**Background**

A contract machinist finishes the outer edges of thin aluminium laptop parts. In a vice the jaws cover the edges, so each part is clamped twice and the second cut does not meet the first. The machinist needs a pneumatic clamping fixture for the milling machine, loaded by hand, that leaves all four edges free. The maker is a small fixture-building shop. Mill set-ups are its scarcest resource, and it has no money for dedicated moulds or patterns.

**Goals**

- Hold one part of up to 0.5 kg: a tray 160 x 70 x 5.5 mm, open side down, with a 1 mm web and a 2 mm rim. Seen from its centre, it has 8 mm holes at (-24.5, -53), (-24.5, 53) and (20, 53) mm.
- Finish all four edges in one clamping, with at least 60 mm free beside each edge for the tool holder.
- Resist a finishing cut of 50 N in any horizontal direction, in coolant.
- Repeat the part's position within 0.05 mm, without marking it.
- Let the machine start only when the part is held and the cutter's way is clear. Operator mistakes in closing must show.

**Constraints**

- 20 fixtures a year, at a works cost under 6,000 euros each.
- At most 600 x 700 mm in plan, 260 mm high and 20 kg.
- Table: M12 threads and 12 mm locating holes on a 50 mm grid.
- Supplies: air at 6 bar through 6 mm hoses; vacuum at 60 kPa under ambient through a hose of 32 mm bore; 24 V and signals through one M12 plug. Valves and regulators go in the machine's cabinet.
- Coolant and aluminium chips all day.
- If the door opens or the air fails, nothing may be driven and a clamped part must stay clamped.
- It must survive a 300 N knock, sideways on the work seat or downward on its outer ends.

## Design

### What a 50 N cut asks of a wet tray

With coolant I count on a friction of 0.1. A 50 N cut then needs 500 N of downward force, and I want twice that: 1,000 N. The web is only 1 mm thick, so it must lie on a support that fills the tray. Whatever locates the part must be out of the cutter's way, so locating and holding become separate jobs.

### Four free edges

| Option | Result |
|---|---|
| Side jaws stay on while cutting | They cover the edges |
| Vacuum alone | About 290 N x 0.1 = 29 N; too weak |
| Clamp arms from above | They reach in across the edges being cut |
| Side pushers locate, a plate pulled down through the part's holes and vacuum hold, pushers withdraw | About 1,014 N, edges free; chosen |

The vacuum acts on about 6,300 mm² inside the gasket: 6,300 x 0.06 = 378 N. The foam pushes back, which leaves about 290 N, an estimate to be tested.

### Locating from inside the rim

Three hardened stops stand inside the tray, two behind the right rim and one behind the rear rim. The pushers press the same rims from outside. Stops and pads meet the rim over the same 2 mm of height, so the push does not tip the part.

The left and front pushers back the opposite rims at 2.5 bar, so the datum side always wins. The right pusher must land first. A needle valve delays the rear one by 0.3 s, so that it does not pinch the part while it is askew.

Each pad goes back 75 mm. A 50 mm stroke would miss the 60 mm of tool room, so I take 100 mm and use 75. The rest stays in hand, so the piston does not bottom before the pad meets the part. With no part loaded, the side pads run on into reliefs under the vacuum plate.

The cost aim settles the slides. Four identical bought guided cylinders replace slides of our own, which would need bores and bushes fitted in the shop.

### Pulling down through three holes

The part's holes fix the pins at (-24.5, ±53) and (20, 53). A loose clamp plate drops over their heads and slides 10 mm into keyholes. One lift cylinder sits directly under the front pin. The other sits midway between the rear two, at levers of 22 and 22.5 mm, so they share its pull.

A 25 mm bore, even ignoring its rod, gives 2 x 295 + 290 = 880 N, short of 1,000 N. I take 32 mm.

The front head sinks 2 mm into a seat that it finds only when the plate is home. On a half-closed plate it stops short and its switch stays off.

| Axis | Needed | Given |
|---|---|---|
| Right and rear pushers | More than the 50 N backing | 0.6 x 201 mm² = 121 N; 71 N stays on the stops |
| Left and front pushers | Less than the datum push | 0.25 x 201 = 50 N |
| Each lift, pulling | (1,000 - 290) / 2 = 355 N | 0.6 x 603 mm² = 362 N; 2% over on an estimated vacuum, before seal friction, so not shown to be enough |

A pusher's contact lies 5.5 mm above its axis: 121 x 5.5 = 666 Nmm. Over bushes 31 mm apart that is about 21.5 N, shared by two 10 mm guide rods.

### A deck that closes the clamping force

The lifts could stand on the base, but then the posts would carry the pull. I hang them from the carrier on stand-offs. The 724 N then runs from cylinder through carrier and nest to the part and back. Stand-off and cylinder take 53 mm each, so 108 mm posts leave 2 mm under the cylinders.

Nest and carrier have chutes under the part's edges. Each pad sweeps its chips into one before it touches the rim.

The cylinders sit on brackets with a 74 x 12 mm arm. A 300 N knock at a cylinder's tip, 171 mm beyond the foot, gives 300 x 171 / 1,776 mm³ = 29 MPa. The two M6 foot screws, 8 mm above the foot's lower edge, take 300 x 191 / 8 / 2 = 3.6 kN each, which an M6 of class 8.8 carries, with its proof load of 11.6 kN.

Mass decides the plates. Base and carrier blanks in steel would weigh 17 kg, in aluminium 6 kg.

### Made from plate and bar

At 20 a year nothing repays a mould or a casting pattern. Everything is cut from plate, bar or tube, with its features grouped into few set-ups.

| Piece | Material | Process and what it asks |
|---|---|---|
| Base plate, carrier, nest | aluminium 6061-T6 | Milled from two sides, anodised; the carrier's edge holes drilled in a jig |
| Brackets, pusher bars, manifolds | aluminium 6061-T6 | Milled; a bar's three rod seats in one set-up |
| Stand-offs | aluminium 6061-T6 | Turned to one length |
| Posts | steel C45 | Turned; shoulders ground in sets of four |
| Floating heads, lift plates | steel C45 | Turned; milled |
| Pull pins | alloy steel 42CrMo4 | Turned, hardened, ground, nickel-plated |
| Pin bushes | phosphor bronze | Turned, pressed in |
| Datum stops | stainless steel 420 | Turned soft, hardened, ground; undercut for the wheel |
| Vacuum plate | stainless steel 303 | Milled from a thick blank |
| Elbow, pipe | stainless steel 304 | Turned; sawn from tube; welded |
| Clamp plate | aluminium 7075-T6 | Milled, anodised |
| Pusher pads | acetal | Milled; soft against the part |

Cylinders, switches, valves, handle, signal box, table bushes and screws are bought.

### Air that keeps the part clamped

Three valves in the cabinet serve the lifts, the datum pair and the backing pair. Each feeds a drilled manifold through two 6 mm hoses, and 4 mm tubes go on to the cylinders. The valves' centre position exhausts every line. A pilot-operated check valve in each lift's upper port traps the pull.

Meter-in needles at the manifolds slow the first stroke after venting; its safe speed is still to be worked out and set. Ten switches report clear, advanced and clamped to one box. Tubes and leads run in clips along the brackets and down beside their feet, and pass no closed hole.

### Building and servicing

The base gets its manifold, signal box and posts. The carrier is built up as a deck with bushes, pipe, stand-offs and lifts, then lowered onto the posts. Nest and pusher stations follow, and the moulded plugs go in last.

Once its tubes and leads are freed, a pusher station comes off on two screws with the fixture on the table. A lift's screws come out through holes in the base, so for that the fixture must leave the table. The two manifolds that the pipe covers come off only with the carrier lifted, and the upper one only with the pipe off too; I accept that, since their fittings unscrew in place.

### Check against the brief

| Target | Verdict |
|---|---|
| Part up to 0.5 kg | Met; 4.9 N of weight against 1,014 N of clamping |
| Edges free, 60 mm room | Met: 75 mm |
| 50 N cut, wet | Not met at the front right corner or across the ends; elsewhere to be tested: 1,014 x 0.1 = 101 N for a cut through the middle, but a cut across one end also turns the part and leaves less in hand: at the rear, turning about the front pin, 0.1 x (181 x 106 + 181 x 115 + 290 x 53) / 133 = 42 N |
| Repeat within 0.05 mm, no marks | To be tested, over 30 loadings of the first fixture |
| Start only when held and clear | Met once the machine's control reads the ten switches and the cabinet's vacuum switch; the head seat shows a half-closed plate |
| 600 x 700 x 260 mm | Met: 547 x 637 x 231 mm with the pushers back, when the guide rods stand 11.5 mm out behind the cylinders |
| 20 kg | Estimated at 16 kg; to be weighed |
| Table, hoses, M12 plug | Met: M12 slots 200 mm and 12 mm bushes 100 mm apart in both directions, 6 mm sockets, a 32 mm pipe, one M12 plug |
| Coolant and chips all day | To be tested; the chutes, the pins' seals and the IP67 switches and plugs serve it |
| 20 a year, no moulds | No moulds: met, all made pieces are cut from stock. 20 a year: not shown until the mill hours are added up |
| Safe on stop or air loss | Met by the check valves for a clamped part; leak-down to be tested. Not met in mid-pull: the trapped air drives the lift on, so the circuit must change to vent it until the part is clamped |
| 300 N knock | Met by calculation: 29 MPa in the bracket's arm, even tripled at its sharp corner, is under the yield of 240 MPa, and 3.6 kN in each foot screw is under 11.6 kN; sideways, 75 N on each post gives 75 x 108 / 2,651 mm³ = 3 MPa, against 305 MPa for C45 |
| 6,000 euros | Not costed; bought cylinders, plain plate and shared parts serve it, but prices and shop hours must be totalled before release |

Trade-offs I accept:

- Along parts of the long edges the nest lies 0.5 mm under the rim, so the tool tip may run no deeper.
- The third pin's 2 mm stem is weak sideways. Closer slots on the thick pins shield it.

Two misses I don't accept. In mid-pull the trapped air drives a lift on, so the circuit must change before release. And the part has no hole at the front right, so that corner is held least and takes only a light pass. Before release the model's 32 mm lifts must get a larger bore, worked out for a 50 N cut at that corner and across both ends, and posts, stand-offs and chutes must make room for the bigger cylinders.

design.py (build123d, millimetres) builds the pieces and their assembly, and ends with product, the parts list, where each made piece names the folder of its shop programs. Its other words: bodies: what moves as one, the first standing still; joins: how the copies of a body hold; joints: a tree, each at 0 in the pose drawn; lifts_off: kept on by its weight, or free to be pulled out; loose: taken away before the rest moves; stops: copies that meet at the end of a range; followers: pushed along until they touch; cables: drawn only; order: each copy with the way it comes from, and how far; show: about six seconds of the product at work; stands: false if it is held, hung or bolted down; mounted: what a wall, door or bench holds; yearly: how many are made in a year; spec: the ratings, loads, sizes and flows of such a product; drives: what moves each axis; tools: tool points with their payload. Part 1 of 3:

FILE: design.py
"""Pneumatic side-push fixture for milling the edges of a laptop part.

The part and a keyhole clamp plate are laid on by hand. Two guided cylinders push the part's rim onto hardened stops,
and two more back the opposite rims. Two lift cylinders pull the clamp plate down on the part's long edges, and vacuum
holds it flat on the vacuum plate. Then the pushers go back and leave its edges free.
The fixture stands on its base: z is up, the left and right pushers lie along x, and the vacuum pipe leaves toward -x.
"""
import math

from build123d import *


# ---- Shop standards, by metric thread
PITCH = {3: 0.5, 4: 0.7, 5: 0.8, 6: 1.0, 8: 1.25, 10: 1.5}
CLEARANCE = {3: 3.4, 4: 4.5, 5: 5.5, 6: 6.6, 10: 11}  # ISO 273, medium
HEAD_ROOM = {3: 6, 4: 8, 5: 9.5, 6: 11, 10: 18}  # counterbores for ISO 4762
CAP_HEAD = {3: (5.5, 2.5), 4: (7, 3), 5: (8.5, 4), 6: (10, 5), 10: (16, 8)}  # ISO 4762: head, key
BUTTON_HEAD = {3: (5.7, 1.65, 2), 4: (7.6, 2.2, 2.5)}  # ISO 7380: head, its height, key
THIN_NUT = {4: (7, 2)}  # ISO 4035: across flats, height
FLAT_HEAD = {3: (6.72, 2), 4: (8.96, 2.5)}  # ISO 10642: head, key
FLAT_SINK = {3: 0.5, 4: 0.1}  # how far a countersunk head lies under its face
DRILL_RUN = 3  # pitches of drilled hole under a blind thread
POINT = math.tan(math.radians(31))  # a 118 degree drill point, per mm of radius
LEAD, SMALL_LEAD = 0.5, 0.3  # lead-in of seats and spigots
SLIP = 0.04  # play of the cylinders' rods, and of a dowel in its slot
PRESS, BUSH_PRESS = 0.03, 0.04  # interference of pressed fits, on the shaft
DOWEL_D = 6  # ISO 2338 m6
DOWEL_GRIP, DOWEL_SLIP = 0.02, 0.03  # the hole that keeps a dowel is reamed so much under, the one that slips onto it so much over
REAM_RUN = 1  # a reamed hole goes so much deeper than its pin

# ---- Plate stack
PLATE_W = 160
PLATE_L = 250
BASE_T, POST_H, CARRIER_T, NEST_T = 25, 108, 30, 20
CARRIER_Z = BASE_T + POST_H
NEST_Z = CARRIER_Z + CARRIER_T
EDGE = 1  # chamfer round base and carrier
BASE_R, PLATE_R = 5, 10
KEY_CORNER, KEY_R = 8, 5  # one cut corner shows which way round the plates go
TABLE_SLOT_W, TABLE_SLOT_R = 12.5, 6  # M12 table bolts
TABLE_GRID = 50  # M12 modular table with 12 H7 holes
TABLE_PITCH = 4 * TABLE_GRID
TABLE_PIN_D, TABLE_BUSH_D, TABLE_BUSH_L, TABLE_BUSH_SINK = 12, 18, 12, 0.5  # DIN 179 bushes, for the table's round pin and its diamond pin
TABLE_BUSHES = [(s * TABLE_GRID, -s * TABLE_GRID) for s in (-1, 1)]
RECESS_W, RECESS_MOUTH_R = 90, 4
RECESS_D = 9
RECESS_R = 4.5
POST_D, POST_X = 30, 60
POST_Y = 105
POST_M, POST_SCREW_L, POST_THREAD, POST_HEAD_DEPTH = 10, 35, 27, 11
SPIGOT_D, SPIGOT_H, SPIGOT_SEAT, SPIGOT_PLAY = 18, 2.5, 3, 0.2
POSTS = [(sx * POST_X, sy * POST_Y) for sx in (1, -1) for sy in (-1, 1)]
NEST_M, NEST_SCREW_L, NEST_THREAD, NEST_HEAD_DEPTH = 6, 25, 14, 7
NEST_SCREW_X, NEST_SCREW_Y, NEST_DOWEL_Y = 72, 64, 86
NEST_DOWEL_L, NEST_DOWEL_IN, NEST_DOWEL_ROOM, DOWEL_SLOT_L = 20, 12, 9, 8
NEST_GAP = 0.5  # the nest lifts out between the brackets' feet
NEST_SCREWS = [(sx * NEST_SCREW_X, sy * NEST_SCREW_Y) for sx in (1, -1) for sy in (-1, 1)]
NEST_DOWELS = [(NEST_SCREW_X, -NEST_DOWEL_Y), (-NEST_SCREW_X, NEST_DOWEL_Y)]
DOWEL_SLOT_ANGLE = math.degrees(math.atan2(NEST_DOWEL_Y, -NEST_SCREW_X))

# ---- Bracket
BRACKET_W, BRACKET_H, ARM_T, ARM_R, FOOT_R = 74, 32, 12, 5, 2
BRACKET_L, FOOT_T = 126, 20
BRACKET_Z = CARRIER_Z + 4
FOOT_HOLE_Z, FOOT_SCREW_Y, FOOT_DOWEL_Y = 8, 25, 10
FOOT_M, FOOT_SCREW_L, FOOT_THREAD, FOOT_DOWEL_L, FOOT_DOWEL_IN = 6, 25, 14, 30, 12
FOOT_HEAD_DEPTH = 6.5
FOOT_DOWEL_HOLES = [(-FOOT_DOWEL_Y, DOWEL_D + DOWEL_SLIP), (FOOT_DOWEL_Y, DOWEL_D + 0.3)]  # one locates; the other takes up the pitch of the jig
SWITCH_WINDOW_X, SWITCH_WINDOW_L, SWITCH_WINDOW_W, SWITCH_WINDOW_R = 96, 44, 12, 5  # to set and clamp the front switch from below
CYLINDER_X = 58  # front face of the cylinder, from the foot's seat
SEAT_X, SEAT_Y = PLATE_W / 2 - RECESS_D, PLATE_L / 2 - RECESS_D
STATIONS = {"right": (0, SEAT_X), "left": (180, SEAT_X), "front": (-90, SEAT_Y), "rear": (90, SEAT_Y)}

# ---- Inside both kinds of cylinder; z runs back from the front face
RING_Z, RING_T, RING_W, RING_BITE, RING_GAP = 1, 1, 1.7, 0.9, 3  # retaining rings
COVER_STEP, ROD_COVER_L, HEAD_COVER_L = 0.5, 10, 5
PISTON_L, PISTON_PLAY, BUMPER_T = 12, 0.2, 1
PISTON_SEAL_Z, MAGNET_Z, MAGNET_T, MAGNET_W = 3, 7, 3, 2.5
CORD, GLAND_W, GLAND_DEPTH = 1.5, 2.1, 1.25  # seals and their grooves
COVER_Z = RING_Z + RING_T
FRONT_PORT_Z = COVER_Z + ROD_COVER_L + BUMPER_T
REAR_PORT_BACK = COVER_Z + HEAD_COVER_L + BUMPER_T
PORT_M, PORT_DEPTH, PASSAGE_D = 5, 4.5, 2  # M5 air ports
G_PORT_D, G_PORT_PITCH, G_PORT_DEPTH = 9.728, 0.907, 6.5  # G1/8 air ports, ISO 228
SWITCH_GROOVE_D, SWITCH_SLIT = 4, 2.8  # round slot for 4 mm cylinder switches

# ---- Guided cylinder, bought; x across, y up
GUIDED_BORE, GUIDED_ROD, GUIDED_STROKE = 16, 8, 100
GUIDED_L, GUIDED_W, GUIDED_H, GUIDED_CHAMFER = 133, 64, 30, 1.5
GUIDE_D, GUIDE_X, GUIDE_HOLE_D = 10, 23, 10.5
GUIDE_L, GUIDE_BUSH_D, GUIDE_BUSH_L, GUIDE_BUSH_Z = 150, 12, 12, (0, 31)
GUIDES = [(s * GUIDE_X, 0) for s in (-1, 1)]
FLANK_W, FLANK_DEPTH = 10, 1
T_SLOT_X, T_NECK_W, T_NECK_H, T_SLOT_W, T_SLOT_H = 19, 4.4, 2.5, 7.4, 4.2
SOLE_X, SOLE_W, SOLE_DEPTH = 27, 6, 1.2
GROOVE_X, GROOVE_Y, GROOVE_RECESS_W, GROOVE_RECESS_DEPTH = 3.2, 10.8, 15, 2
TOP_GROOVE_X, TOP_GROOVE_W, TOP_GROOVE_DEPTH = 22, 9, 3.5
REAR_HOLE_X, REAR_HOLE_Y, REAR_HOLE_DEPTH, REAR_BOSS_D = 28, 11, 6, 10.5
GALLERY_X, GALLERY_END_D, GALLERY_END_DEPTH = 12, 3, 3
SIDE_PORT_Y, SIDE_PORT_Z = 10, (9, 115)
MOUNT_M, MOUNT_X, MOUNT_Z, MOUNT_THREAD = 5, 28, (10, 54), 8
MOUNT_SCREW_L, MOUNT_HEAD_DEPTH = 12, 7
LOCATOR_D, LOCATOR_L, LOCATOR_IN, LOCATOR_ROOM, LOCATOR_SLOT_L = 3, 10, 6, 5, 3.5  # one hole, one slot
PUSH_OUT, BAR_GAP, END_OVERRUN = 75, 4, 2  # stroke used on the part; bar to body when back; stroke left at the part's ends
PUSH_Z = BRACKET_Z + BRACKET_H + GUIDED_H / 2
MOUNT_HOLES = [(CYLINDER_X + z, s * MOUNT_X) for z in MOUNT_Z for s in (-1, 1)]
LOCATORS = [(CYLINDER_X + MOUNT_Z[1], s * GALLERY_X) for s in (-1, 1)]

# ---- Pusher bar and pad
BAR_T, PAD_T, BAR_H, BAR_R = 10, 5, 13, 2
BAR_W, ROD_SEAT, ROD_SEAT_PLAY = 62, 1.5, 0.2  # its screws are tightened with the rods home
GUIDE_M, GUIDED_ROD_M, BAR_SCREW_L, ROD_THREAD, BAR_HEAD_DEPTH = 5, 4, 12, 12, 5.5
PAD_M, PAD_SCREW_X, PAD_SCREW_L = 3, 11.5, 12
PAD_SCREWS = [(s * PAD_SCREW_X, 0) for s in (-1, 1)]
ROD_OUT = PUSH_OUT + BAR_GAP
PAD_REACH = ROD_OUT + BAR_T + PAD_T - CYLINDER_X  # pad's face, inward from the foot's seat
GUIDED_PISTON_Z = FRONT_PORT_Z + GUIDED_STROKE - PUSH_OUT
GUIDED_ROD_L = GUIDED_PISTON_Z + ROD_OUT + ROD_SEAT
GUIDED_PORTS = [(-GUIDED_W / 2, SIDE_PORT_Y, z) for z in SIDE_PORT_Z]  # back, out
GUIDED_MOUNTS = [(s * MOUNT_X, -GUIDED_H / 2, z) for z in MOUNT_Z for s in (-1, 1)]

# ---- The part, and the nest and vacuum plate under it
PART_W, PART_L = 2 * (SEAT_X - PAD_REACH), 2 * (SEAT_Y - PAD_REACH)
PART_H, PART_WEB, PART_RIM, PART_R, PART_HOLE_D = 5.5, 1, 2, 5, 8
NEST_H, CHANNEL_H, NEST_EDGE = 25, 13, 0.5
BOSS_W, BOSS_R = 74, 5
CORE_T, CORE_PLAY, CORE_LEAD = 5, 0.5, 1.5  # the vacuum plate fills the part; its chamfer seats a part that is laid 1.75 aside
CORE_W, CORE_L, CORE_Z = PART_W - 2 * (PART_RIM + CORE_PLAY), PART_L - 2 * (PART_RIM + CORE_PLAY), NEST_Z + NEST_H
CORE_M, CORE_SCREW_L, CORE_THREAD = 4, 12, 9
CHANNEL_R = 4.5
RELIEF_W, SPINE_W, BRIDGE_GAP = 66, 18, 0.3  # with no part loaded, the side pushers run out their stroke under the vacuum plate
BRIDGE_Z = PUSH_Z + BAR_H / 2 + BRIDGE_GAP - CORE_Z  # leaves 2.2 of steel, which gives 0.025 under 50 N at its edge
STOP_D, STOP_H, STOP_LEAD, STOP_SHANK_D, STOP_SHANK_L, STOP_Y = 10, 4.5, 2, 5, 7, 42
STOP_NOTCH_W = STOP_D + 0.2  # the stops locate the vacuum plate
STOP_RELIEF_R = 0.5  # round undercut, for quench and grinding wheel
STOP_INSET = PART_RIM + STOP_D / 2
STOPS = [(PART_W / 2 - STOP_INSET, -STOP_Y), (PART_W / 2 - STOP_INSET, STOP_Y), (0, PART_L / 2 - STOP_INSET)]
STOP_ANGLES = [0, 0, 90]
CORE_SCREWS = [(x, s * y) for x, y in ((16.5, STOP_Y), (-24.5, 68)) for s in (-1, 1)]  # outside the gasket
GASKET_D, GASKET_W, GASKET_DEPTH, GASKET_R, GASKET_INSET = 2, 2.5, 1.3, 3, 4.5
STOP_BAY_X, BAY = 9, 7.5  # the gasket keeps so far from the middle of each stop and pin
SUCTION_W, SUCTION_DEPTH, SUCTION_ENDS = 4, 1.5, (-65, 57)  # channel along the spine
BRANCH_DEPTH, BRANCHES = 0.5, [(-20, -22, 22), (0, -22, 22), (20, -22, 22), (-61, -11, 22)]  # channels across: y, from x, to x
FEED_D, FEED_SEAL_BORE = 8, 10
PART_Z = CORE_Z + CORE_T
PART_TOP = PART_Z + PART_WEB

# ---- Chutes through nest and carrier: each pad sweeps its chips into one, just before it meets the part
CHUTE_W, CHUTE_R, SIDE_CHUTE_X, SIDE_CHUTE_L, END_CHUTE_L = 12, 4.5, 37, 50, 64
CHUTES = [(CHUTE_W, SIDE_CHUTE_L, [(s * SIDE_CHUTE_X, 0) for s in (-1, 1)]), (END_CHUTE_L, CHUTE_W, [(0, s * (CORE_L + CHUTE_W) / 2) for s in (-1, 1)])]

# ---- Lift cylinder, bought, and its stand-offs
LIFT_BORE, LIFT_ROD, LIFT_STROKE, LIFT_L, LIFT_W, LIFT_CHAMFER = 32, 16, 20, 53, 45, 2.7
LIFT_PANEL_W, LIFT_PANEL_DEPTH, LIFT_RIB_W, LIFT_GROOVE_Y = 28.6, 2.7, 8.2, 20.5
LIFT_BOSS_W, LIFT_BOSS_H = 14, 4.5
LIFT_ROD_OUT, LIFT_FLATS, LIFT_FLATS_L, LIFT_BOLT = 27, 14, 6, 17
LIFT_ROD_M, LIFT_ROD_THREAD = 8, 13  # as the 32 mm compact cylinder is sold
LIFT_HEAD_DEPTH, LIFT_SCREW_L = 7, 55  # these screws come out through the base
FRONT_LIFT_X, REAR_LIFT_X = -24.5, -2.5
LIFT_Y = 53
LIFTS = [(FRONT_LIFT_X, -LIFT_Y), (REAR_LIFT_X, LIFT_Y)]
STANDOFF_D, STANDOFF_L = 10, 53
STANDOFF_M, STANDOFF_THREAD, STANDOFF_SCREW_L, STANDOFF_HEAD_DEPTH = 5, 13, 35, 6
LIFT_TOP = CARRIER_Z - STANDOFF_L
LIFT_ROD_L = FRONT_PORT_Z + LIFT_ROD_OUT
LIFT_PORTS = [(-LIFT_W / 2 - LIFT_BOSS_H, 0, z) for z in (LIFT_L - REAR_PORT_BACK, FRONT_PORT_Z)]  # up, down
LIFT_BOLTS = [(sx * LIFT_BOLT, sy * LIFT_BOLT) for sx in (-1, 1) for sy in (-1, 1)]
STANDOFFS = [(x + dx, y + dy) for x, y in LIFTS for dx, dy in LIFT_BOLTS]

# ---- Floating head, lift plates, pull pins
FLOAT_D, FLOAT_H, FLOAT_FLATS, NECK_L = 13, 7.5, 12, 5.5  # the neck is the stud's own thread
FLOAT_THREAD, FLOAT_TIP, UNDERCUT_D, UNDERCUT_L = 11, 0.9, 6.2, 2.5
BLOCK_W, BLOCK_H, LIFT_PLATE_T = 21, 15, 7
LIP_T, LIP_GAP, CAVITY_W, CAVITY_H = 5, 8.5, 13, 8
REAR_PLATE_L = 62
FRONT_PLATE_L, LIFT_PLATE_W = 40, 23  # they run between the stand-offs
LOCK_M, LOCK_L, LOCK_Z = 4, 8, LIP_T + CAVITY_H / 2
LIFT_ROD_TOP = LIFT_TOP + LIFT_ROD_OUT
LIFT_PLATE_Z = LIFT_ROD_TOP + NECK_L - LIP_T  # the lock screws are set with the head pulling on the lips
LIFT_PLATE_H = BLOCK_H + LIFT_PLATE_T
THIN_PIN_X, PIN_D, PIN_L, PIN_HEAD_H = 20, 8, 82.5, 4
PIN_PLAY = 0.08  # ground so much under; the nickel and the pressed bush take half of it
THICK_STEM, THICK_HEAD, THIN_STEM, THIN_HEAD = 4.5, 6.5, 2, 3.5
THICK_ROOT_R, THIN_ROOT_R = 0.5, 1.5
PIN_SHANK_L, PIN_SEAT, PIN_M, PIN_THREAD, PIN_SCREW_L, PIN_HOLE_D = 64, 1, 4, 12, 12, 8.5
PIN_SCREW_Z = BLOCK_H + PIN_M  # its head is flush under the plate
PIN_Z = LIFT_PLATE_Z + LIFT_PLATE_H - PIN_SEAT
PINS = [(FRONT_LIFT_X, -LIFT_Y), (FRONT_LIFT_X, LIFT_Y), (THIN_PIN_X, LIFT_Y)]
REAR_PLATE_PINS = [(x - REAR_LIFT_X, 0) for x, _ in PINS[1:]]
BUSH_D, BUSH_L, BUSH_FLANGE_D, BUSH_FLANGE_T, BUSH_ROOM_D = 12, 28, 15, 4, 15.5
WIPER_CORD, WIPER_SEAT_D, WIPER_SEAT_H = 2, 11.1, 2.6

# ---- Clamp plate and its handle
CLAMP_W, CLAMP_T = 69, 5
CLAMP_L, CLAMP_R, CLAMP_SLIDE = 156, 5, 10
LAND_W, CLAMP_RELIEF = 5, 0.3  # it bears on a land along each long edge, so that the pins on the left press the right edge too
EYE_D, EYE_LEAD = THICK_HEAD + 1, 1.25  # all eyes alike, and countersunk so that no head hooks as the plate is lifted
THICK_SLOT, THIN_SLOT = THICK_STEM + 0.2, THIN_STEM + 0.7  # in slots and eyes, the thick stems take the hand's force before the thin one is touched
KEYHOLES = [(*at, slot) for at, slot in zip(PINS, (THICK_SLOT, THICK_SLOT, THIN_SLOT))]
EYES = [(x, y + CLAMP_SLIDE) for x, y in PINS]
HEAD_SEAT_D, HEAD_SEAT = THICK_HEAD + 0.5, 2  # the front head sinks in only with the plate home, and then locks it
PLUNGER_M, PLUNGER_L, PLUNGER_BALL, PLUNGER_STROKE, PLUNGER_PAST = 3, 7, 1.5, 0.4, 0.9  # clicks in behind the rear thick stem and keeps the plate home with 4 N
PLUNGER_AT = (PINS[1][0] - THICK_SLOT / 2, PINS[1][1] + PLUNGER_PAST, (CLAMP_T + CLAMP_RELIEF) / 2)
PLUNGER_WALL = CLAMP_W / 2 + PLUNGER_AT[0]
CLAMP_PULL = PIN_Z + PIN_L - PIN_HEAD_H - PART_TOP - CLAMP_T
LIFT_PULLS = [CLAMP_PULL + HEAD_SEAT, CLAMP_PULL]
HANDLE_W, HANDLE_H, HANDLE_KNEE, HANDLE_EDGE_R, HANDLE_SEAT, HANDLE_SCOOP = 18, 32, 16, 2, 7.5, 12
HANDLE_L, HANDLE_PITCH, HANDLE_TOP_L, HANDLE_SPAN, HANDLE_GRIP_T, HANDLE_BEND_R = 106, 90, 70, 68, 9, 6
HANDLE_M, HANDLE_SCREW_L = 4, 12
HANDLE_HOLES = [(0, s * HANDLE_PITCH / 2) for s in (-1, 1)]

# ---- Vacuum pipe, for a hose of 32 mm bore
PIPE_D, PIPE_L, PIPE_Z = 32, 120, 82
PIPE_WALL, ELBOW_BORE, ELBOW_BORE_PAST, MITRE_R = 3, 25, 3, 7
FLANGE_D, FLANGE_T, FLANGE_PLAY, FLANGE_BOLT_R = 56, 8, 0.5, 22.5  # sunk in the carrier
FLANGE_M, FLANGE_SCREW_L, FLANGE_HEAD_DEPTH = 5, 20, 9.5
FLANGE_BOLTS = [(FLANGE_BOLT_R * math.cos(math.radians(a)), FLANGE_BOLT_R * math.sin(math.radians(a))) for a in range(45, 360, 90)]
SEAL_BORE, SEAL_CORD, SEAL_GROOVE_W, SEAL_GROOVE_DEPTH = 28, 2, 2.8, 1.5
ELBOW_H = CARRIER_Z + FLANGE_T - PIPE_Z
MITRE = [(-PIPE_D, PIPE_D, 0), (0, 0, MITRE_R), (0, -PIPE_D, 0)]  # the seam, as x and z from the bend's centre

# ---- Manifolds: each takes the two hoses from one of the machine's valves, and feeds a cylinder from either end
MANIFOLD_T, MANIFOLD_L, MANIFOLD_H, MANIFOLD_X, DATUM_MANIFOLD_Y = 18, 24, 30, 63, 24  # x runs in from its outer face, z from its seat
GALLERY_DEPTH, GALLERY_ZS = 7.5, (10, 24)
LINE_ZS = [GALLERY_ZS, GALLERY_ZS[::-1], GALLERY_ZS]  # lines A and B of each manifold, so that no tubes cross
MANIFOLD_M, MANIFOLD_THREAD, MANIFOLD_SCREW_L = 4, 12, 40
MANIFOLD_FEET = [(13.5, s * 7) for s in (-1, 1)]
MANIFOLDS = [Pos(-MANIFOLD_X, 0, CARRIER_Z) * Rot(180, 0, 0), Pos(MANIFOLD_X, DATUM_MANIFOLD_Y, CARRIER_Z) * Rot(0, 180, 0),
             Pos(-MANIFOLD_X, 0, BASE_T)]  # lifts, datum pushers, backing pushers
MANIFOLD_BOLTS = [[tuple((m * Pos(*p)).position)[:2] for p in MANIFOLD_FEET] for m in MANIFOLDS]
INLET_PORTS = [((0, 0, z), (1, 0, 0)) for z in GALLERY_ZS]
OUTLET_PORTS = [((GALLERY_DEPTH, s * MANIFOLD_L / 2, z), (0, -s, 0)) for z in GALLERY_ZS for s in (-1, 1)]

# ---- Bought air and electric parts
TUBE_D, SUPPLY_D, STUD_L, G_STUD_L, SOCKET_L, FITTING_HEX, FITTING_HEX_H = 4, 6, 3.5, 5.5, 10, 8, 4
BANJO_D, BANJO_H, BANJO_AXIS, BANJO_REACH, NEEDLE_D, NEEDLE_H, SOCKET_D = 9, 12, 7.5, 17, 7, 3, 8.5
G_BANJO_D, G_BANJO_H, G_BANJO_REACH, G_NEEDLE_D, PILOT_AXIS = 14, 21, 19, 12, 16.5
INLET_D, INLET_H, INLET_REACH, TWIN_H, FITTING_H, FITTING_KEY = 10, 12, 18, 24, 15, 2.5
SWITCH_L, LEAD_D, LEAD_ENTRY = 22, 2.2, 3
SWITCH_EDGE = 2  # a lift's switch is set so far past its magnet, and comes on in the last half millimetre of the pull
CLIP_T, CLIP_W, CLIP_REACH, CLIP_M, CLIP_SCREW_L, CLIP_THREAD = 0.5, 8, 7.5, 3, 6, 7  # each holds a pair, one above the other
CLIP_X, TUBE_SIDE, LEAD_SIDE = 32, -(BRACKET_W + TUBE_D) / 2 - CLIP_T, (BRACKET_W + LEAD_D) / 2 + CLIP_T  # along a bracket's arm
ARM_CLIP_HOLES = [(CLIP_X, TUBE_SIDE + CLIP_REACH), (CLIP_X, LEAD_SIDE - CLIP_REACH)]
LEFT_LANE, MIDDLE_LANE, REAR_LANE = -72.5, -28.5, 106  # under the carrier: x of the front pusher's tubes; y of the left and the rear one's leads
DECK_CLIPS = [(LEFT_LANE, -64, 0), (FRONT_LIFT_X, MIDDLE_LANE, -90), (REAR_LIFT_X + LIFT_BOLT, MIDDLE_LANE, -90), (0, REAR_LANE, -90)]  # x, y, way of the tab
DECK_CLIP_HOLES = [tuple((Pos(x, y) * Rot(0, 0, angle) * Pos(CLIP_REACH, 0)).position)[:2] for x, y, angle in DECK_CLIPS]
BOX_W, BOX_L, BOX_H, BOX_R, BOX_ROW, BOX_FIRST, BOX_PITCH, BOX_COLUMNS = 28, 142, 18, 4, 6.5, 38, 13, 3
BOX_M, BOX_SCREW_Y, BOX_SCREW_L, BOX_THREAD = 4, 20, 25, 9
BOX_BOLTS = [(POST_X, s * BOX_SCREW_Y) for s in (-1, 1)]
PLUG_M, PLUG_IN, PLUG_D, PLUG_H, PLUG_NUT_H, PLUG_TAIL_D, CAP_H = 8, 6, 10, 26, 7, 6, 4  # M8 x 1, IEC 61076-2-104
TRUNK_D, TRUNK_H, TRUNK_BORE, TRUNK_PIN_D, TRUNK_PIN_R = 12, 14, 9.5, 1, 2.5  # M12 A-coded, IEC 61076-2-101


# ---- Outlines, as corners (x, y, radius), counter-clockwise
def oblong(width, length, radius, at=(0, 0)):
    return [(at[0] + sx * width / 2, at[1] + sy * length / 2, radius) for sx, sy in ((1, -1), (1, 1), (-1, 1), (-1, -1))]


def turned(corners, angle):
    c, s = round(math.cos(math.radians(angle))), round(math.sin(math.radians(angle)))
    return [(x * c - y * s, x * s + y * c, r) for x, y, r in corners]


def notch(edge, floor, width, mouth_r, floor_r):
    """A notch in an edge that faces +x."""
    return [(edge, -width / 2, mouth_r), (floor, -width / 2, floor_r), (floor, width / 2, floor_r), (edge, width / 2, mouth_r)]


def plate_outline(radius, side_notch, end_notch):
    x, y = PLATE_W / 2, PLATE_L / 2
    return [(x, -y, radius), *side_notch, (x, y - KEY_CORNER, KEY_R), (x - KEY_CORNER, y, KEY_R), *turned(end_notch, 90),
            (-x, y, radius), *turned(side_notch, 180), (-x, -y, radius), *turned(end_notch, 270)]


TABLE_NOTCH = notch(PLATE_L / 2, (TABLE_PITCH - TABLE_SLOT_W) / 2, TABLE_SLOT_W, TABLE_SLOT_R, TABLE_SLOT_W / 2)
CARRIER_RECESSES, NEST_RECESSES = ([notch(edge, edge - depth, RECESS_W, RECESS_MOUTH_R, RECESS_R) for edge in (PLATE_W / 2, PLATE_L / 2)]
                                   for depth in (RECESS_D, RECESS_D + NEST_GAP))
BASE_OUTLINE = plate_outline(BASE_R, [], TABLE_NOTCH)
CARRIER_OUTLINE = plate_outline(PLATE_R, *CARRIER_RECESSES)
NEST_OUTLINE = plate_outline(PLATE_R, *NEST_RECESSES)
ARM_OUTLINE = [(BRACKET_L, -BRACKET_W / 2, ARM_R), (BRACKET_L, BRACKET_W / 2, ARM_R), (0, BRACKET_W / 2, FOOT_R), (0, -BRACKET_W / 2, FOOT_R)]
FOOT_OUTLINE = oblong(FOOT_T, BRACKET_W, FOOT_R, (FOOT_T / 2, 0))
BAR_OUTLINE = [(x, y, BAR_R if y > 0 else LEAD) for x, y, _ in oblong(BAR_W, BAR_H, 0)]
GASKET_X, GASKET_Y, PIN_BAY_X = CORE_W / 2 - GASKET_INSET, CORE_L / 2 - GASKET_INSET, FRONT_LIFT_X + BAY
GASKET_LINE = [(x, y, GASKET_R) for x, y in (
    (GASKET_X, -GASKET_Y), (GASKET_X, -STOP_Y - BAY), (STOP_BAY_X, -STOP_Y - BAY), (STOP_BAY_X, BAY - STOP_Y), (GASKET_X, BAY - STOP_Y),
    (GASKET_X, STOP_Y - BAY), (STOP_BAY_X, STOP_Y - BAY), (STOP_BAY_X, STOPS[2][1] - BAY), (PIN_BAY_X, STOPS[2][1] - BAY),
    (PIN_BAY_X, LIFT_Y - BAY), (-GASKET_X, LIFT_Y - BAY), (-GASKET_X, BAY - LIFT_Y), (PIN_BAY_X, BAY - LIFT_Y), (PIN_BAY_X, -GASKET_Y))]
STOP_NOTCHES = [[(x + dx, y + dy, r) for dx, dy, r in turned(notch(STOP_D, -STOP_NOTCH_W / 2, STOP_NOTCH_W, 0, STOP_NOTCH_W / 2), angle)]
                for (x, y), angle in zip(STOPS, STOP_ANGLES)]
CHANNELS = [(angle, CORE_L / 2, BOSS_W) if angle % 180 else (angle, SPINE_W / 2, RELIEF_W) for angle, _ in STATIONS.values()]


def arcs(corners, closed=True):
    """Each corner of a line as (start of its arc, middle, end); a sharp corner gives the same point three times."""
    points, out = [Vector(*c[:-1]) for c in corners], []
    for k, (here, corner) in enumerate(zip(points, corners)):
        if not corner[-1] or not closed and k in (0, len(points) - 1):
            out.append((here, here, here))
            continue
        back, on = (points[k - 1] - here).normalized(), (points[(k + 1) % len(points)] - here).normalized()
        half, radius = math.radians(back.get_angle(on)) / 2, corner[-1]
        out.append((here + back * radius / math.tan(half), here + (back + on).normalized() * radius * (1 / math.sin(half) - 1),
                    here + on * radius / math.tan(half)))
    return out


def loop(corners):
    bends = arcs(corners)
    with BuildLine() as line:
        for (_, _, last), (start, middle, end) in zip(bends[-1:] + bends, bends):
            if (start - last).length > 1e-6:
                Line(last, start)
            if (end - start).length > 1e-6:
                ThreePointArc(start, middle, end)
    return line.wire()


def outline(corners, plane=Plane.XY):
    return plane * Face(loop(corners))


def on_z(z):
    return Plane.XY.offset(z)


def into(point, way):
    """The place of a hole that is drilled at point, along way."""
    return Location(Plane(point, z_dir=-Vector(way)))


def from_top(places, z):
    return Locations([Pos(*p[:2], z) for p in places])


def from_below(places, z=0):
    return Locations([into((*p[:2], z), (0, 0, 1)) for p in places])


def spun(profile):
    """A turned body from its half section, as (radius, z)."""
    with BuildPart() as body:
        with BuildSketch(Plane.XZ):
            Polygon(*profile, align=None)
        revolve(axis=Axis.Z)
    return body.part


# ---- Holes, cut at the current locations and down their z
def hole(profile):
    add(spun([(0, 0), *profile, (0, profile[-1][1])] if profile[-1][0] else [(0, 0), *profile]), mode=Mode.SUBTRACT)


def drilled(d, depth, lead=0.0):
    mouth = [(d / 2 + lead, 0), (d / 2, -lead)] if lead else [(d / 2, 0)]
    hole([*mouth, (d / 2, -depth), (0, -depth - d / 2 * POINT)])


def seat(d, depth, lead=LEAD):
    hole([(d / 2 + lead, 0), (d / 2, -lead), (d / 2, -depth)] if lead else [(d / 2, 0), (d / 2, -depth)])


def core(m):
    return round(m - PITCH[m], 1)


def tapped(m, thread, depth=None):
    depth = depth or thread + DRILL_RUN * PITCH[m]
    hole([(m / 2, 0), (m / 2, -thread), (core(m) / 2, -thread), (core(m) / 2, -depth), (0, -depth - core(m) / 2 * POINT)])


def counterbored(m, head_depth, through):
    CounterBoreHole(CLEARANCE[m] / 2, HEAD_ROOM[m] / 2, head_depth, through)


def sink_d(m):
    return FLAT_HEAD[m][0] + 2 * FLAT_SINK[m]


def countersunk(m, through):
    hole([(sink_d(m) / 2, 0), (CLEARANCE[m] / 2, (CLEARANCE[m] - sink_d(m)) / 2), (CLEARANCE[m] / 2, -through)])


def reamed(d, depth):
    drilled(d, depth + REAM_RUN, LEAD)


def seal_groove(bore):
    inner, outer = bore / 2, bore / 2 + SEAL_GROOVE_W
    add(spun([(inner, -SEAL_GROOVE_DEPTH), (outer, -SEAL_GROOVE_DEPTH), (outer, 0), (inner, 0)]), mode=Mode.SUBTRACT)


def chutes():
    with BuildSketch() as sketch:
        for width, length, places in CHUTES:
            with Locations(places):
                RectangleRounded(width, length, CHUTE_R)
    return sketch.sketch


def passage(a, b, d=PASSAGE_D):
    with Locations(into(a, Vector(b) - Vector(a))):
        seat(d, (Vector(b) - Vector(a)).length + d / 2, 0)


UP = (Align.CENTER, Align.CENTER, Align.MIN)


def station(name):
    """A bracket's place: its x points outward from the seat in the carrier's edge."""
    angle, reach = STATIONS[name]
    return Rot(0, 0, angle) * Pos(reach, 0, BRACKET_Z)


# ---- Made pieces
def make_base_plate():
    with BuildPart() as plate:
        extrude(outline(BASE_OUTLINE), BASE_T, dir=(0, 0, 1))
        chamfer(plate.edges().filter_by(Plane.XY), EDGE)
        with from_top(POSTS, BASE_T):
            seat(SPIGOT_D, SPIGOT_SEAT)
        with from_below(POSTS):
            counterbored(POST_M, POST_HEAD_DEPTH, BASE_T)
        with from_below(TABLE_BUSHES):
            seat(TABLE_BUSH_D, TABLE_BUSH_L + TABLE_BUSH_SINK)
        with from_top(MANIFOLD_BOLTS[2], BASE_T):
            tapped(MANIFOLD_M, MANIFOLD_THREAD)
        with from_top(BOX_BOLTS, BASE_T):
            tapped(BOX_M, BOX_THREAD)
        with from_top(STANDOFFS, BASE_T):
            Hole(HEAD_ROOM[STANDOFF_M] / 2)
    return plate.part


def make_post():
    spigot, r = (SPIGOT_D - SPIGOT_PLAY) / 2, POST_D / 2
    end = [(0, -SPIGOT_H), (spigot - LEAD, -SPIGOT_H), (spigot, LEAD - SPIGOT_H), (spigot, 0), (r - LEAD, 0), (r, LEAD)]
    with BuildPart() as post:
        add(spun([*end, *[(x, POST_H - z) for x, z in end[::-1]]]))
        with Locations(Pos(0, 0, POST_H + SPIGOT_H), into((0, 0, -SPIGOT_H), (0, 0, 1))):
            tapped(POST_M, POST_THREAD)
    return post.part


def foot_holes(y):
    """Mouths and directions of a pair of holes in each of the carrier's four seats."""
    return [((Pos(0, 0, -CARRIER_Z) * station(name) * Pos(0, s * y, FOOT_HOLE_Z)).position, -outward(name)) for name in STATIONS for s in (-1, 1)]


def outward(name):
    return Vector(*turned([(1, 0, 0)], STATIONS[name][0])[0])


def make_carrier():
    with BuildPart() as plate:
        extrude(outline(CARRIER_OUTLINE), CARRIER_T, dir=(0, 0, 1))
        chamfer(plate.edges().filter_by(Plane.XY), EDGE)
        extrude(chutes(), CARRIER_T, mode=Mode.SUBTRACT)
        Hole(ELBOW_BORE / 2)
        with from_below(POSTS):
            seat(SPIGOT_D, SPIGOT_SEAT)
        with from_top(POSTS, CARRIER_T):
            counterbored(POST_M, POST_HEAD_DEPTH, CARRIER_T)
        with from_below([(0, 0)]):
            seat(FLANGE_D, FLANGE_T)
        with Locations(Pos(0, 0, CARRIER_T), into((0, 0, FLANGE_T), (0, 0, 1))):
            seal_groove(SEAL_BORE)
        with from_top(FLANGE_BOLTS, CARRIER_T):
            counterbored(FLANGE_M, FLANGE_HEAD_DEPTH, CARRIER_T)
        with from_top(STANDOFFS, CARRIER_T):
            counterbored(STANDOFF_M, STANDOFF_HEAD_DEPTH, CARRIER_T)
        with from_top(PINS, CARRIER_T):
            CounterBoreHole(BUSH_D / 2, BUSH_ROOM_D / 2, BUSH_FLANGE_T, CARRIER_T)
        with from_top(PINS, CARRIER_T - BUSH_FLANGE_T):
            seat(BUSH_D, 2 * LEAD)
        with from_top(NEST_SCREWS, CARRIER_T):
            tapped(NEST_M, NEST_THREAD)
        with from_top(NEST_DOWELS, CARRIER_T):
            reamed(DOWEL_D - DOWEL_GRIP, NEST_DOWEL_IN)
        with from_below(MANIFOLD_BOLTS[0] + MANIFOLD_BOLTS[1]):
            tapped(MANIFOLD_M, MANIFOLD_THREAD)
        with from_below(DECK_CLIP_HOLES):
            tapped(CLIP_M, CLIP_THREAD)
        with Locations([into(*h) for h in foot_holes(FOOT_SCREW_Y)]):
            tapped(FOOT_M, FOOT_THREAD)
        with Locations([into(*h) for h in foot_holes(FOOT_DOWEL_Y)]):
            reamed(DOWEL_D - DOWEL_GRIP, FOOT_DOWEL_IN)
    return plate.part


def make_nest():
    with BuildPart() as nest:
        extrude(outline(NEST_OUTLINE), NEST_T, dir=(0, 0, 1))
        chamfer(nest.edges().filter_by(Plane.XY), NEST_EDGE)
        with BuildSketch():
            RectangleRounded(BOSS_W, CORE_L, BOSS_R)
        extrude(amount=NEST_H)
        for angle, end, width in CHANNELS:
            extrude(outline(turned(notch(PLATE_L, end, width, 0, CHANNEL_R), angle), on_z(CHANNEL_H)), NEST_H, dir=(0, 0, 1), mode=Mode.SUBTRACT)
        extrude(chutes(), CHANNEL_H, mode=Mode.SUBTRACT)
        with from_top([(0, 0)], NEST_H):
            Hole(FEED_D / 2)
            seal_groove(FEED_SEAL_BORE)
        with from_top(PINS, NEST_H):
            Hole(PIN_HOLE_D / 2)
        with from_top(CORE_SCREWS, NEST_H):
            tapped(CORE_M, CORE_THREAD)
        with from_top(STOPS, NEST_H):
            reamed(STOP_SHANK_D, STOP_SHANK_L)
        with from_top(NEST_SCREWS, NEST_T):
            counterbored(NEST_M, NEST_HEAD_DEPTH, NEST_T)
        with from_below(NEST_DOWELS[:1]):
            reamed(DOWEL_D + DOWEL_SLIP, NEST_DOWEL_ROOM)
        with BuildSketch():
            with Locations(NEST_DOWELS[1]):
                SlotOverall(DOWEL_SLOT_L, DOWEL_D + SLIP, rotation=DOWEL_SLOT_ANGLE)
        extrude(amount=NEST_DOWEL_ROOM, mode=Mode.SUBTRACT)
    return nest.part


def make_vacuum_plate():
    with BuildPart() as plate:
        with BuildSketch():
            RectangleRounded(CORE_W, CORE_L, BOSS_R)
        extrude(amount=CORE_T)
        chamfer(plate.faces().sort_by(Axis.Z)[-1].edges(), CORE_LEAD)
        for corners in STOP_NOTCHES:
            extrude(outline(corners), CORE_T, dir=(0, 0, 1), mode=Mode.SUBTRACT)
        for angle in (0, 180):
            extrude(outline(turned(notch(CORE_W, SPINE_W / 2, RELIEF_W, 0, CHANNEL_R), angle)), BRIDGE_Z, dir=(0, 0, 1), mode=Mode.SUBTRACT)
        with BuildSketch(on_z(CORE_T)):
            add(Face(loop(GASKET_LINE).offset_2d(GASKET_W / 2)))
            add(Face(loop(GASKET_LINE).offset_2d(-GASKET_W / 2)), mode=Mode.SUBTRACT)
        extrude(amount=-GASKET_DEPTH, mode=Mode.SUBTRACT)
        with BuildSketch(on_z(CORE_T)):
            SlotCenterPoint((0, sum(SUCTION_ENDS) / 2), (0, SUCTION_ENDS[1]), SUCTION_W)
        extrude(amount=-SUCTION_DEPTH, mode=Mode.SUBTRACT)
        with BuildSketch(on_z(CORE_T)):
            for y, start, end in BRANCHES:
                SlotCenterPoint(((start + end) / 2, y), (end, y), SUCTION_W)
        extrude(amount=-BRANCH_DEPTH, mode=Mode.SUBTRACT)
        Hole(FEED_D / 2)
        with Locations(PINS):
            Hole(PIN_HOLE_D / 2)
        with from_top(CORE_SCREWS, CORE_T):
            countersunk(CORE_M, CORE_T)
    return plate.part


def make_bracket():
    with BuildPart() as bracket:
        extrude(outline(ARM_OUTLINE, on_z(BRACKET_H - ARM_T)), ARM_T, dir=(0, 0, 1))
        extrude(outline(FOOT_OUTLINE), BRACKET_H - ARM_T, dir=(0, 0, 1))
        with BuildSketch(on_z(BRACKET_H)):
            with Locations((SWITCH_WINDOW_X, 0)):
                RectangleRounded(SWITCH_WINDOW_L, SWITCH_WINDOW_W, SWITCH_WINDOW_R)
        extrude(amount=-ARM_T, mode=Mode.SUBTRACT)
        with from_below(MOUNT_HOLES, BRACKET_H - ARM_T):
            counterbored(MOUNT_M, MOUNT_HEAD_DEPTH, ARM_T)
        with from_below(ARM_CLIP_HOLES, BRACKET_H - ARM_T):
            tapped(CLIP_M, CLIP_THREAD)
        with from_top(LOCATORS, BRACKET_H):
            reamed(LOCATOR_D - DOWEL_GRIP, LOCATOR_IN)
        with Locations([into((FOOT_T, s * FOOT_SCREW_Y, FOOT_HOLE_Z), (-1, 0, 0)) for s in (-1, 1)]):
            seat(HEAD_ROOM[FOOT_M], FOOT_HEAD_DEPTH, 0)
            seat(CLEARANCE[FOOT_M], FOOT_T, 0)
        for y, d in FOOT_DOWEL_HOLES:
            with Locations(into((0, y, FOOT_HOLE_Z), (1, 0, 0))):
                seat(d, FOOT_T)
    return bracket.part


def make_pusher_bar():
    with BuildPart() as bar:
        extrude(outline(BAR_OUTLINE), BAR_T, dir=(0, 0, 1))
        for places, rod, m in ((GUIDES, GUIDE_D, GUIDE_M), ([(0, 0)], GUIDED_ROD, GUIDED_ROD_M)):
            with from_top(places, BAR_T):
                seat(rod + ROD_SEAT_PLAY, ROD_SEAT)
            with from_below(places):
                counterbored(m, BAR_HEAD_DEPTH, BAR_T)
        with Locations(PAD_SCREWS):
            Hole(PAD_M / 2)
    return bar.part


def make_pusher_pad():
    with BuildPart() as pad:
        extrude(outline(BAR_OUTLINE), PAD_T, dir=(0, 0, 1))
        with from_below(PAD_SCREWS):
            countersunk(PAD_M, PAD_T)
    return pad.part


def make_standoff():
    with BuildPart() as rod:
        Cylinder(STANDOFF_D / 2, STANDOFF_L, align=UP)
        chamfer(rod.edges().filter_by(GeomType.CIRCLE), LEAD)
        with Locations(Pos(0, 0, STANDOFF_L), into((0, 0, 0), (0, 0, 1))):
            tapped(STANDOFF_M, STANDOFF_THREAD)
    return rod.part


def make_floating_head():
    m, r, top, relief = LIFT_ROD_M / 2, FLOAT_D / 2, NECK_L + FLOAT_H, NECK_L - UNDERCUT_L
    with BuildPart() as head:
        add(spun([(0, -FLOAT_THREAD), (m - FLOAT_TIP, -FLOAT_THREAD), (m, FLOAT_TIP - FLOAT_THREAD), (m, relief), (UNDERCUT_D / 2, relief),
                  (UNDERCUT_D / 2, NECK_L), (r - LEAD, NECK_L), (r, NECK_L + LEAD), (r, top - LEAD), (r - LEAD, top), (0, top)]))
        Box(FLOAT_FLATS, 2 * FLOAT_D, 4 * top, mode=Mode.INTERSECT)
    return head.part


def lift_plate(length, pins, screw_z):
    with BuildPart() as plate:
        Box(BLOCK_W, LIFT_PLATE_W, BLOCK_H, align=UP)
        with Locations((0, 0, BLOCK_H)):
            Box(length, LIFT_PLATE_W, LIFT_PLATE_T, align=UP)
        Box(LIP_GAP, LIFT_PLATE_W, LIP_T, align=UP, mode=Mode.SUBTRACT)
        with Locations((0, 0, LIP_T)):
            Box(CAVITY_W, LIFT_PLATE_W, CAVITY_H, align=UP, mode=Mode.SUBTRACT)
        with Locations(into((BLOCK_W / 2, 0, LOCK_Z), (-1, 0, 0))):
            seat(LOCK_M, BLOCK_W, 0)
        with from_top(pins, LIFT_PLATE_H):
            seat(PIN_D, PIN_SEAT, SMALL_LEAD)
        with from_below(pins, screw_z):
            counterbored(PIN_M, PIN_SCREW_Z - screw_z, LIFT_PLATE_H)
    return plate.part


def make_front_lift_plate():
    return lift_plate(FRONT_PLATE_L, [(0, 0)], LIP_T + CAVITY_H)


def make_rear_lift_plate():
    return lift_plate(REAR_PLATE_L, REAR_PLATE_PINS, BLOCK_H)


def pull_pin(stem, head, root):
    r, neck = (PIN_D - PIN_PLAY) / 2, PIN_L - PIN_HEAD_H
    with BuildPart() as pin:
        add(spun([(0, 0), (r - LEAD, 0), (r, LEAD), (r, PIN_SHANK_L - LEAD), (r - LEAD, PIN_SHANK_L), (stem / 2, PIN_SHANK_L), (stem / 2, neck),
                  (head / 2, neck), (head / 2, PIN_L - LEAD), (head / 2 - LEAD, PIN_L), (0, PIN_L)]))
        fillet(pin.edges().filter_by(GeomType.CIRCLE).filter_by_position(Axis.Z, PIN_SHANK_L, PIN_SHANK_L + LEAD).sort_by(SortBy.RADIUS)[0], root)
        with from_below([(0, 0)]):
            tapped(PIN_M, PIN_THREAD)
    return pin.part


def make_thick_pull_pin():
    return pull_pin(THICK_STEM, THICK_HEAD, THICK_ROOT_R)


def make_thin_pull_pin():
    return pull_pin(THIN_STEM, THIN_HEAD, THIN_ROOT_R)


def make_pin_bush():
    bore, r, flange = PIN_D / 2, (BUSH_D + BUSH_PRESS) / 2, BUSH_FLANGE_D / 2
    with BuildPart() as bush:
        add(spun([(bore + LEAD, -BUSH_L), (r - LEAD, -BUSH_L), (r, LEAD - BUSH_L), (r, -BUSH_FLANGE_T), (flange, -BUSH_FLANGE_T), (flange, 0),
                  (WIPER_SEAT_D / 2, 0), (WIPER_SEAT_D / 2, -WIPER_SEAT_H), (bore, -WIPER_SEAT_H), (bore, LEAD - BUSH_L)]))
    return bush.part


def make_datum_stop():
    shank, r = (STOP_SHANK_D + PRESS) / 2, STOP_D / 2
    with BuildPart() as stop:
        relief = [(shank, -2 * STOP_RELIEF_R, 0), (shank - STOP_RELIEF_R, -2 * STOP_RELIEF_R, STOP_RELIEF_R), (shank - STOP_RELIEF_R, 0, STOP_RELIEF_R)]
        revolve(outline([(0, -STOP_SHANK_L, 0), (shank - LEAD, -STOP_SHANK_L, 0), (shank, LEAD - STOP_SHANK_L, 0), *relief,
                         (r, 0, 0), (r, STOP_H - STOP_LEAD, 0), (r - STOP_LEAD, STOP_H, 0), (0, STOP_H, 0)], Plane.XZ), Axis.Z)
    return stop.part


def make_clamp_plate():
    with BuildPart() as plate:
        with BuildSketch():
            RectangleRounded(CLAMP_W, CLAMP_L, CLAMP_R)
            for x, y, slot in KEYHOLES:
                with Locations((x, y + CLAMP_SLIDE / 2)):
                    SlotCenterToCenter(CLAMP_SLIDE, slot, rotation=90, mode=Mode.SUBTRACT)
            with Locations(HANDLE_HOLES):
                Circle(HANDLE_M / 2, mode=Mode.SUBTRACT)
        extrude(amount=CLAMP_T)
        chamfer(plate.faces().sort_by(Axis.Z)[-1].outer_wire().edges(), LEAD)
        Box(CLAMP_W - 2 * LAND_W, CLAMP_L, CLAMP_RELIEF, align=UP, mode=Mode.SUBTRACT)
        with from_top(EYES, CLAMP_T):
            seat(EYE_D, CLAMP_T, EYE_LEAD)
        with from_below(EYES, CLAMP_RELIEF):
            seat(EYE_D, 2 * LEAD)
        with from_top(PINS[:1], CLAMP_T):
            seat(HEAD_SEAT_D, HEAD_SEAT, SMALL_LEAD)
        with Locations(into((-CLAMP_W / 2, *PLUNGER_AT[1:]), (1, 0, 0))):
            seat(PLUNGER_M, PLUNGER_WALL + PITCH[PLUNGER_M], 0)
    return plate.part


def pipe_side():
    """All that lies on the pipe's side of the seam."""
    return outline([*MITRE, (-2 * PIPE_L, -PIPE_D, 0), (-2 * PIPE_L, PIPE_D, 0)], Plane.XZ)

def make_elbow():
    r, flange = PIPE_D / 2, (FLANGE_D - FLANGE_PLAY) / 2
    with BuildPart() as elbow:
        with BuildSketch(Plane.XZ):
            with BuildLine():
                RadiusArc((0, -r), (r, 0), -r)
                Polyline((r, 0), (r, ELBOW_H - FLANGE_T), (flange, ELBOW_H - FLANGE_T), (flange, ELBOW_H - LEAD), (flange - LEAD, ELBOW_H), (0, ELBOW_H), (0, -r))
            make_face()
        revolve(axis=Axis.Z)
        with from_top([(0, 0)], ELBOW_H):
            drilled(ELBOW_BORE, ELBOW_H + ELBOW_BORE_PAST)
        with from_top(FLANGE_BOLTS, ELBOW_H):
            seat(FLANGE_M, FLANGE_T, 0)
        extrude(pipe_side(), PIPE_D, both=True, mode=Mode.SUBTRACT)
    return elbow.part


def make_vacuum_pipe():
    with BuildPart() as pipe:
        with BuildSketch(Plane.YZ.offset(1)):
            Circle(PIPE_D / 2)
            Circle(PIPE_D / 2 - PIPE_WALL, mode=Mode.SUBTRACT)
        extrude(amount=-PIPE_L - 1)
        extrude(pipe_side(), PIPE_D, both=True, mode=Mode.INTERSECT)
    return pipe.part


def make_manifold():
    with BuildPart() as block:
        Box(MANIFOLD_T, MANIFOLD_L, MANIFOLD_H, align=(Align.MIN, Align.CENTER, Align.MIN))
        with Locations([into(*port) for port in OUTLET_PORTS]):
            tapped(PORT_M, PORT_DEPTH, MANIFOLD_L / 2 + 1)
        with Locations([into(*port) for port in INLET_PORTS]):
            tapped(PORT_M, PORT_DEPTH, GALLERY_DEPTH)
        with Locations(MANIFOLD_FEET):
            Hole(CLEARANCE[MANIFOLD_M] / 2)
    return block.part


# ---- Bought cylinders
def ring(inner, outer, length):
    return spun([(inner / 2, 0), (outer / 2, 0), (outer / 2, length), (inner / 2, length)])


def o_ring(bore, cord):
    with BuildPart() as part:
        Torus((bore + cord) / 2, cord / 2)
    return part.part


def groove(inner, outer, z, width):
    with Locations((0, 0, z - width / 2)):
        add(ring(inner, outer, width), mode=Mode.SUBTRACT)


def barrel(bore, length):
    """Cuts a cylinder's bore, with a seat and a ring groove for each cover."""
    r, step, bite = bore / 2, (bore + COVER_STEP) / 2, (bore + COVER_STEP + RING_BITE) / 2
    end = lambda cover: [(0, 0), (step, 0), (step, RING_Z), (bite, RING_Z), (bite, COVER_Z), (step, COVER_Z), (step, COVER_Z + cover), (r, COVER_Z + cover)]
    add(spun([*end(ROD_COVER_L), *[(x, length - z) for x, z in end(HEAD_COVER_L)[::-1]]]), mode=Mode.SUBTRACT)


def cover_seal_bore(bore):
    return bore + COVER_STEP - 2 * GLAND_DEPTH


def rod_cover(bore, rod):
    with BuildPart() as cover:
        Cylinder((bore + COVER_STEP) / 2, ROD_COVER_L, align=UP)
        Hole(rod / 2)
        groove(cover_seal_bore(bore), 2 * bore, ROD_COVER_L - HEAD_COVER_L / 2, GLAND_W)
        groove(rod - 1, rod + 2 * GLAND_DEPTH, HEAD_COVER_L / 2, GLAND_W)
    return cover.part


def head_cover(bore):
    with BuildPart() as cover:
        Cylinder((bore + COVER_STEP) / 2, HEAD_COVER_L, align=UP)
        Cylinder(REAR_BOSS_D / 2, HEAD_COVER_L + COVER_Z, align=UP)
        groove(cover_seal_bore(bore), 2 * bore, HEAD_COVER_L / 2, GLAND_W)
    return cover.part


def retaining_ring(bore):
    outer = bore + COVER_STEP + RING_BITE
    with BuildPart() as clip:
        add(ring(outer - 2 * RING_W, outer, RING_T))
        Box(RING_GAP, bore, 4 * RING_T, align=(Align.CENTER, Align.MAX, Align.CENTER), mode=Mode.SUBTRACT)
    return clip.part


def piston_rod(bore, rod, length, m, thread, flats=0):
    with BuildPart() as part:
        Cylinder((bore - PISTON_PLAY) / 2, PISTON_L, align=UP)
        with Locations((0, 0, -length)):
            Cylinder((rod - SLIP) / 2, length + PISTON_L + BUMPER_T / 2, align=UP)
        chamfer(part.edges().filter_by(GeomType.CIRCLE).sort_by(Axis.Z)[0], SMALL_LEAD)
        groove(bore - 2 * GLAND_DEPTH, 2 * bore, PISTON_SEAL_Z, GLAND_W)
        groove(magnet_bore(bore), 2 * bore, MAGNET_Z + MAGNET_T / 2, MAGNET_T)
        with from_below([(0, 0)], -length):
            tapped(m, thread)
        if flats:
            with Locations([(s * (flats + rod) / 2, 0, -length) for s in (-1, 1)]):
                Box(rod, rod, LIFT_FLATS_L, align=UP, mode=Mode.SUBTRACT)
    return part.part


def magnet_bore(bore):
    return bore - 2 * (PISTON_PLAY + MAGNET_W)


def magnet(bore):
    return ring(magnet_bore(bore), bore - 2 * PISTON_PLAY, MAGNET_T)


def bumper(bore, rod):
    return ring(rod, bore - 2 * PASSAGE_D, BUMPER_T)


def flared(x, edge, width, depth):
    """A groove with 45 degree flanks, in an edge that faces +y or -y."""
    inward = -math.copysign(depth, edge)
    corners = [(x - width / 2, edge), (x - width / 2 + depth, edge + inward), (x + width / 2 - depth, edge + inward), (x + width / 2, edge)]
    return corners if edge > 0 else corners[::-1]


def make_guided_body():
    sole, rear_port = -GUIDED_H / 2, GUIDED_L - REAR_PORT_BACK
    with BuildPart() as body:
        with BuildSketch() as section:
            Rectangle(GUIDED_W, GUIDED_H)
            chamfer(section.vertices(), GUIDED_CHAMFER)
            with PolarLocations(0, 2, start_angle=90):
                Polygon(*flared(0, GUIDED_W / 2, FLANK_W, FLANK_DEPTH), align=None, mode=Mode.SUBTRACT)
            with Locations([(s * T_SLOT_X, sole) for s in (-1, 1)]):
                Rectangle(T_NECK_W, 2 * T_NECK_H, mode=Mode.SUBTRACT)
            with Locations([(s * T_SLOT_X, sole + T_NECK_H + T_SLOT_H / 2) for s in (-1, 1)]):
                Rectangle(T_SLOT_W, T_SLOT_H, mode=Mode.SUBTRACT)
            with Locations([(s * SOLE_X, sole) for s in (-1, 1)]):
                Rectangle(SOLE_W, 2 * SOLE_DEPTH, mode=Mode.SUBTRACT)
            for edge in (sole, -sole):
                Polygon(*flared(0, edge, GROOVE_RECESS_W, GROOVE_RECESS_DEPTH), align=None, mode=Mode.SUBTRACT)
            Polygon(*flared(TOP_GROOVE_X, -sole, TOP_GROOVE_W, TOP_GROOVE_DEPTH), align=None, mode=Mode.SUBTRACT)
            with GridLocations(2 * GROOVE_X, 2 * GROOVE_Y, 2, 2):
                Circle(SWITCH_GROOVE_D / 2, mode=Mode.SUBTRACT)
            with GridLocations(2 * GROOVE_X, 2 * GROOVE_Y + SWITCH_GROOVE_D, 2, 2):
                Rectangle(SWITCH_SLIT, SWITCH_GROOVE_D, mode=Mode.SUBTRACT)
            with Locations(GUIDES):
                Circle(GUIDE_HOLE_D / 2, mode=Mode.SUBTRACT)
        extrude(amount=GUIDED_L)
        barrel(GUIDED_BORE, GUIDED_L)
        with from_below(GUIDES):
            seat(GUIDE_BUSH_D, GUIDE_BUSH_Z[1] + GUIDE_BUSH_L, 0)
        with from_top([(sx * REAR_HOLE_X, sy * REAR_HOLE_Y) for sx in (-1, 1) for sy in (-1, 1)], GUIDED_L):
            tapped(MOUNT_M, REAR_HOLE_DEPTH)
        with from_top([(s * GALLERY_X, 0) for s in (-1, 1)], GUIDED_L):
            drilled(GALLERY_END_D, GALLERY_END_DEPTH)
        with Locations([into(p, (0, 1, 0)) for p in GUIDED_MOUNTS]):
            seat(MOUNT_M, MOUNT_THREAD, 0)
        with BuildSketch(Plane.XZ.offset(-sole)):
            with Locations((-GALLERY_X, MOUNT_Z[1])):
                Circle(LOCATOR_D / 2)
            with Locations((GALLERY_X, MOUNT_Z[1])):
                SlotOverall(LOCATOR_SLOT_L, LOCATOR_D)
        extrude(amount=-LOCATOR_ROOM, mode=Mode.SUBTRACT)
        with Locations([into(p, (1, 0, 0)) for p in GUIDED_PORTS]):
            seat(PORT_M, PORT_DEPTH, 0)
        front, rear = GUIDED_PORTS
        for way in ([front, (-GALLERY_X, *front[1:]), (-GALLERY_X, 0, front[2]), (-GALLERY_X, 0, FRONT_PORT_Z), (0, 0, FRONT_PORT_Z)],
                    [rear, (-GALLERY_X, *rear[1:]), (-GALLERY_X, 0, rear[2]), (-GALLERY_X, 0, rear_port), (0, 0, rear_port)]):
            for k, (a, b) in enumerate(zip(way, way[1:])):
                passage(a, b, PASSAGE_D - 0.2 * (k % 2))
    return body.part


def make_guide_rod():
    with BuildPart() as rod:
        Cylinder((GUIDE_D - SLIP) / 2, GUIDE_L, align=UP)
        chamfer(rod.edges().filter_by(GeomType.CIRCLE), SMALL_LEAD)
        with from_below([(0, 0)]):
            tapped(GUIDE_M, ROD_THREAD)
    return rod.part


def make_lift_body():
    with BuildPart() as body:
        with BuildSketch() as section:
            Rectangle(LIFT_W, LIFT_W)
            chamfer(section.vertices(), LIFT_CHAMFER)
            with PolarLocations(0, 3, start_angle=180, angular_range=270):
                Polygon(*flared(0, LIFT_W / 2, LIFT_PANEL_W, LIFT_PANEL_DEPTH), align=None, mode=Mode.SUBTRACT)
                Rectangle(LIFT_RIB_W, LIFT_W / 2, align=(Align.CENTER, Align.MIN))
            with Locations([Rot(0, 0, a) * Pos(0, LIFT_GROOVE_Y) for a in (180, 270, 0)]):
                Circle(SWITCH_GROOVE_D / 2, mode=Mode.SUBTRACT)
                Rectangle(SWITCH_SLIT, SWITCH_GROOVE_D, align=(Align.CENTER, Align.MIN), mode=Mode.SUBTRACT)
            Rectangle(LIFT_W / 2 + LIFT_BOSS_H, LIFT_BOSS_W, align=(Align.MAX, Align.CENTER))
        extrude(amount=LIFT_L)
        barrel(LIFT_BORE, LIFT_L)
        with from_top(LIFT_BOLTS, LIFT_L):
            CounterBoreHole(CLEARANCE[STANDOFF_M] / 2, CAP_HEAD[STANDOFF_M][0] / 2 + 0.25, LIFT_HEAD_DEPTH)
        for port in LIFT_PORTS:
            with Locations(into(port, (1, 0, 0))):
                seat(G_PORT_D, G_PORT_DEPTH, 0)
            passage(port, (0, 0, port[2]))
    return body.part


# ---- Bought fittings; each seats on z = 0 with its stud below
def stud(d=PORT_M, length=STUD_L):
    with Locations((0, 0, -length)):
        Cylinder(d / 2, length, align=UP)
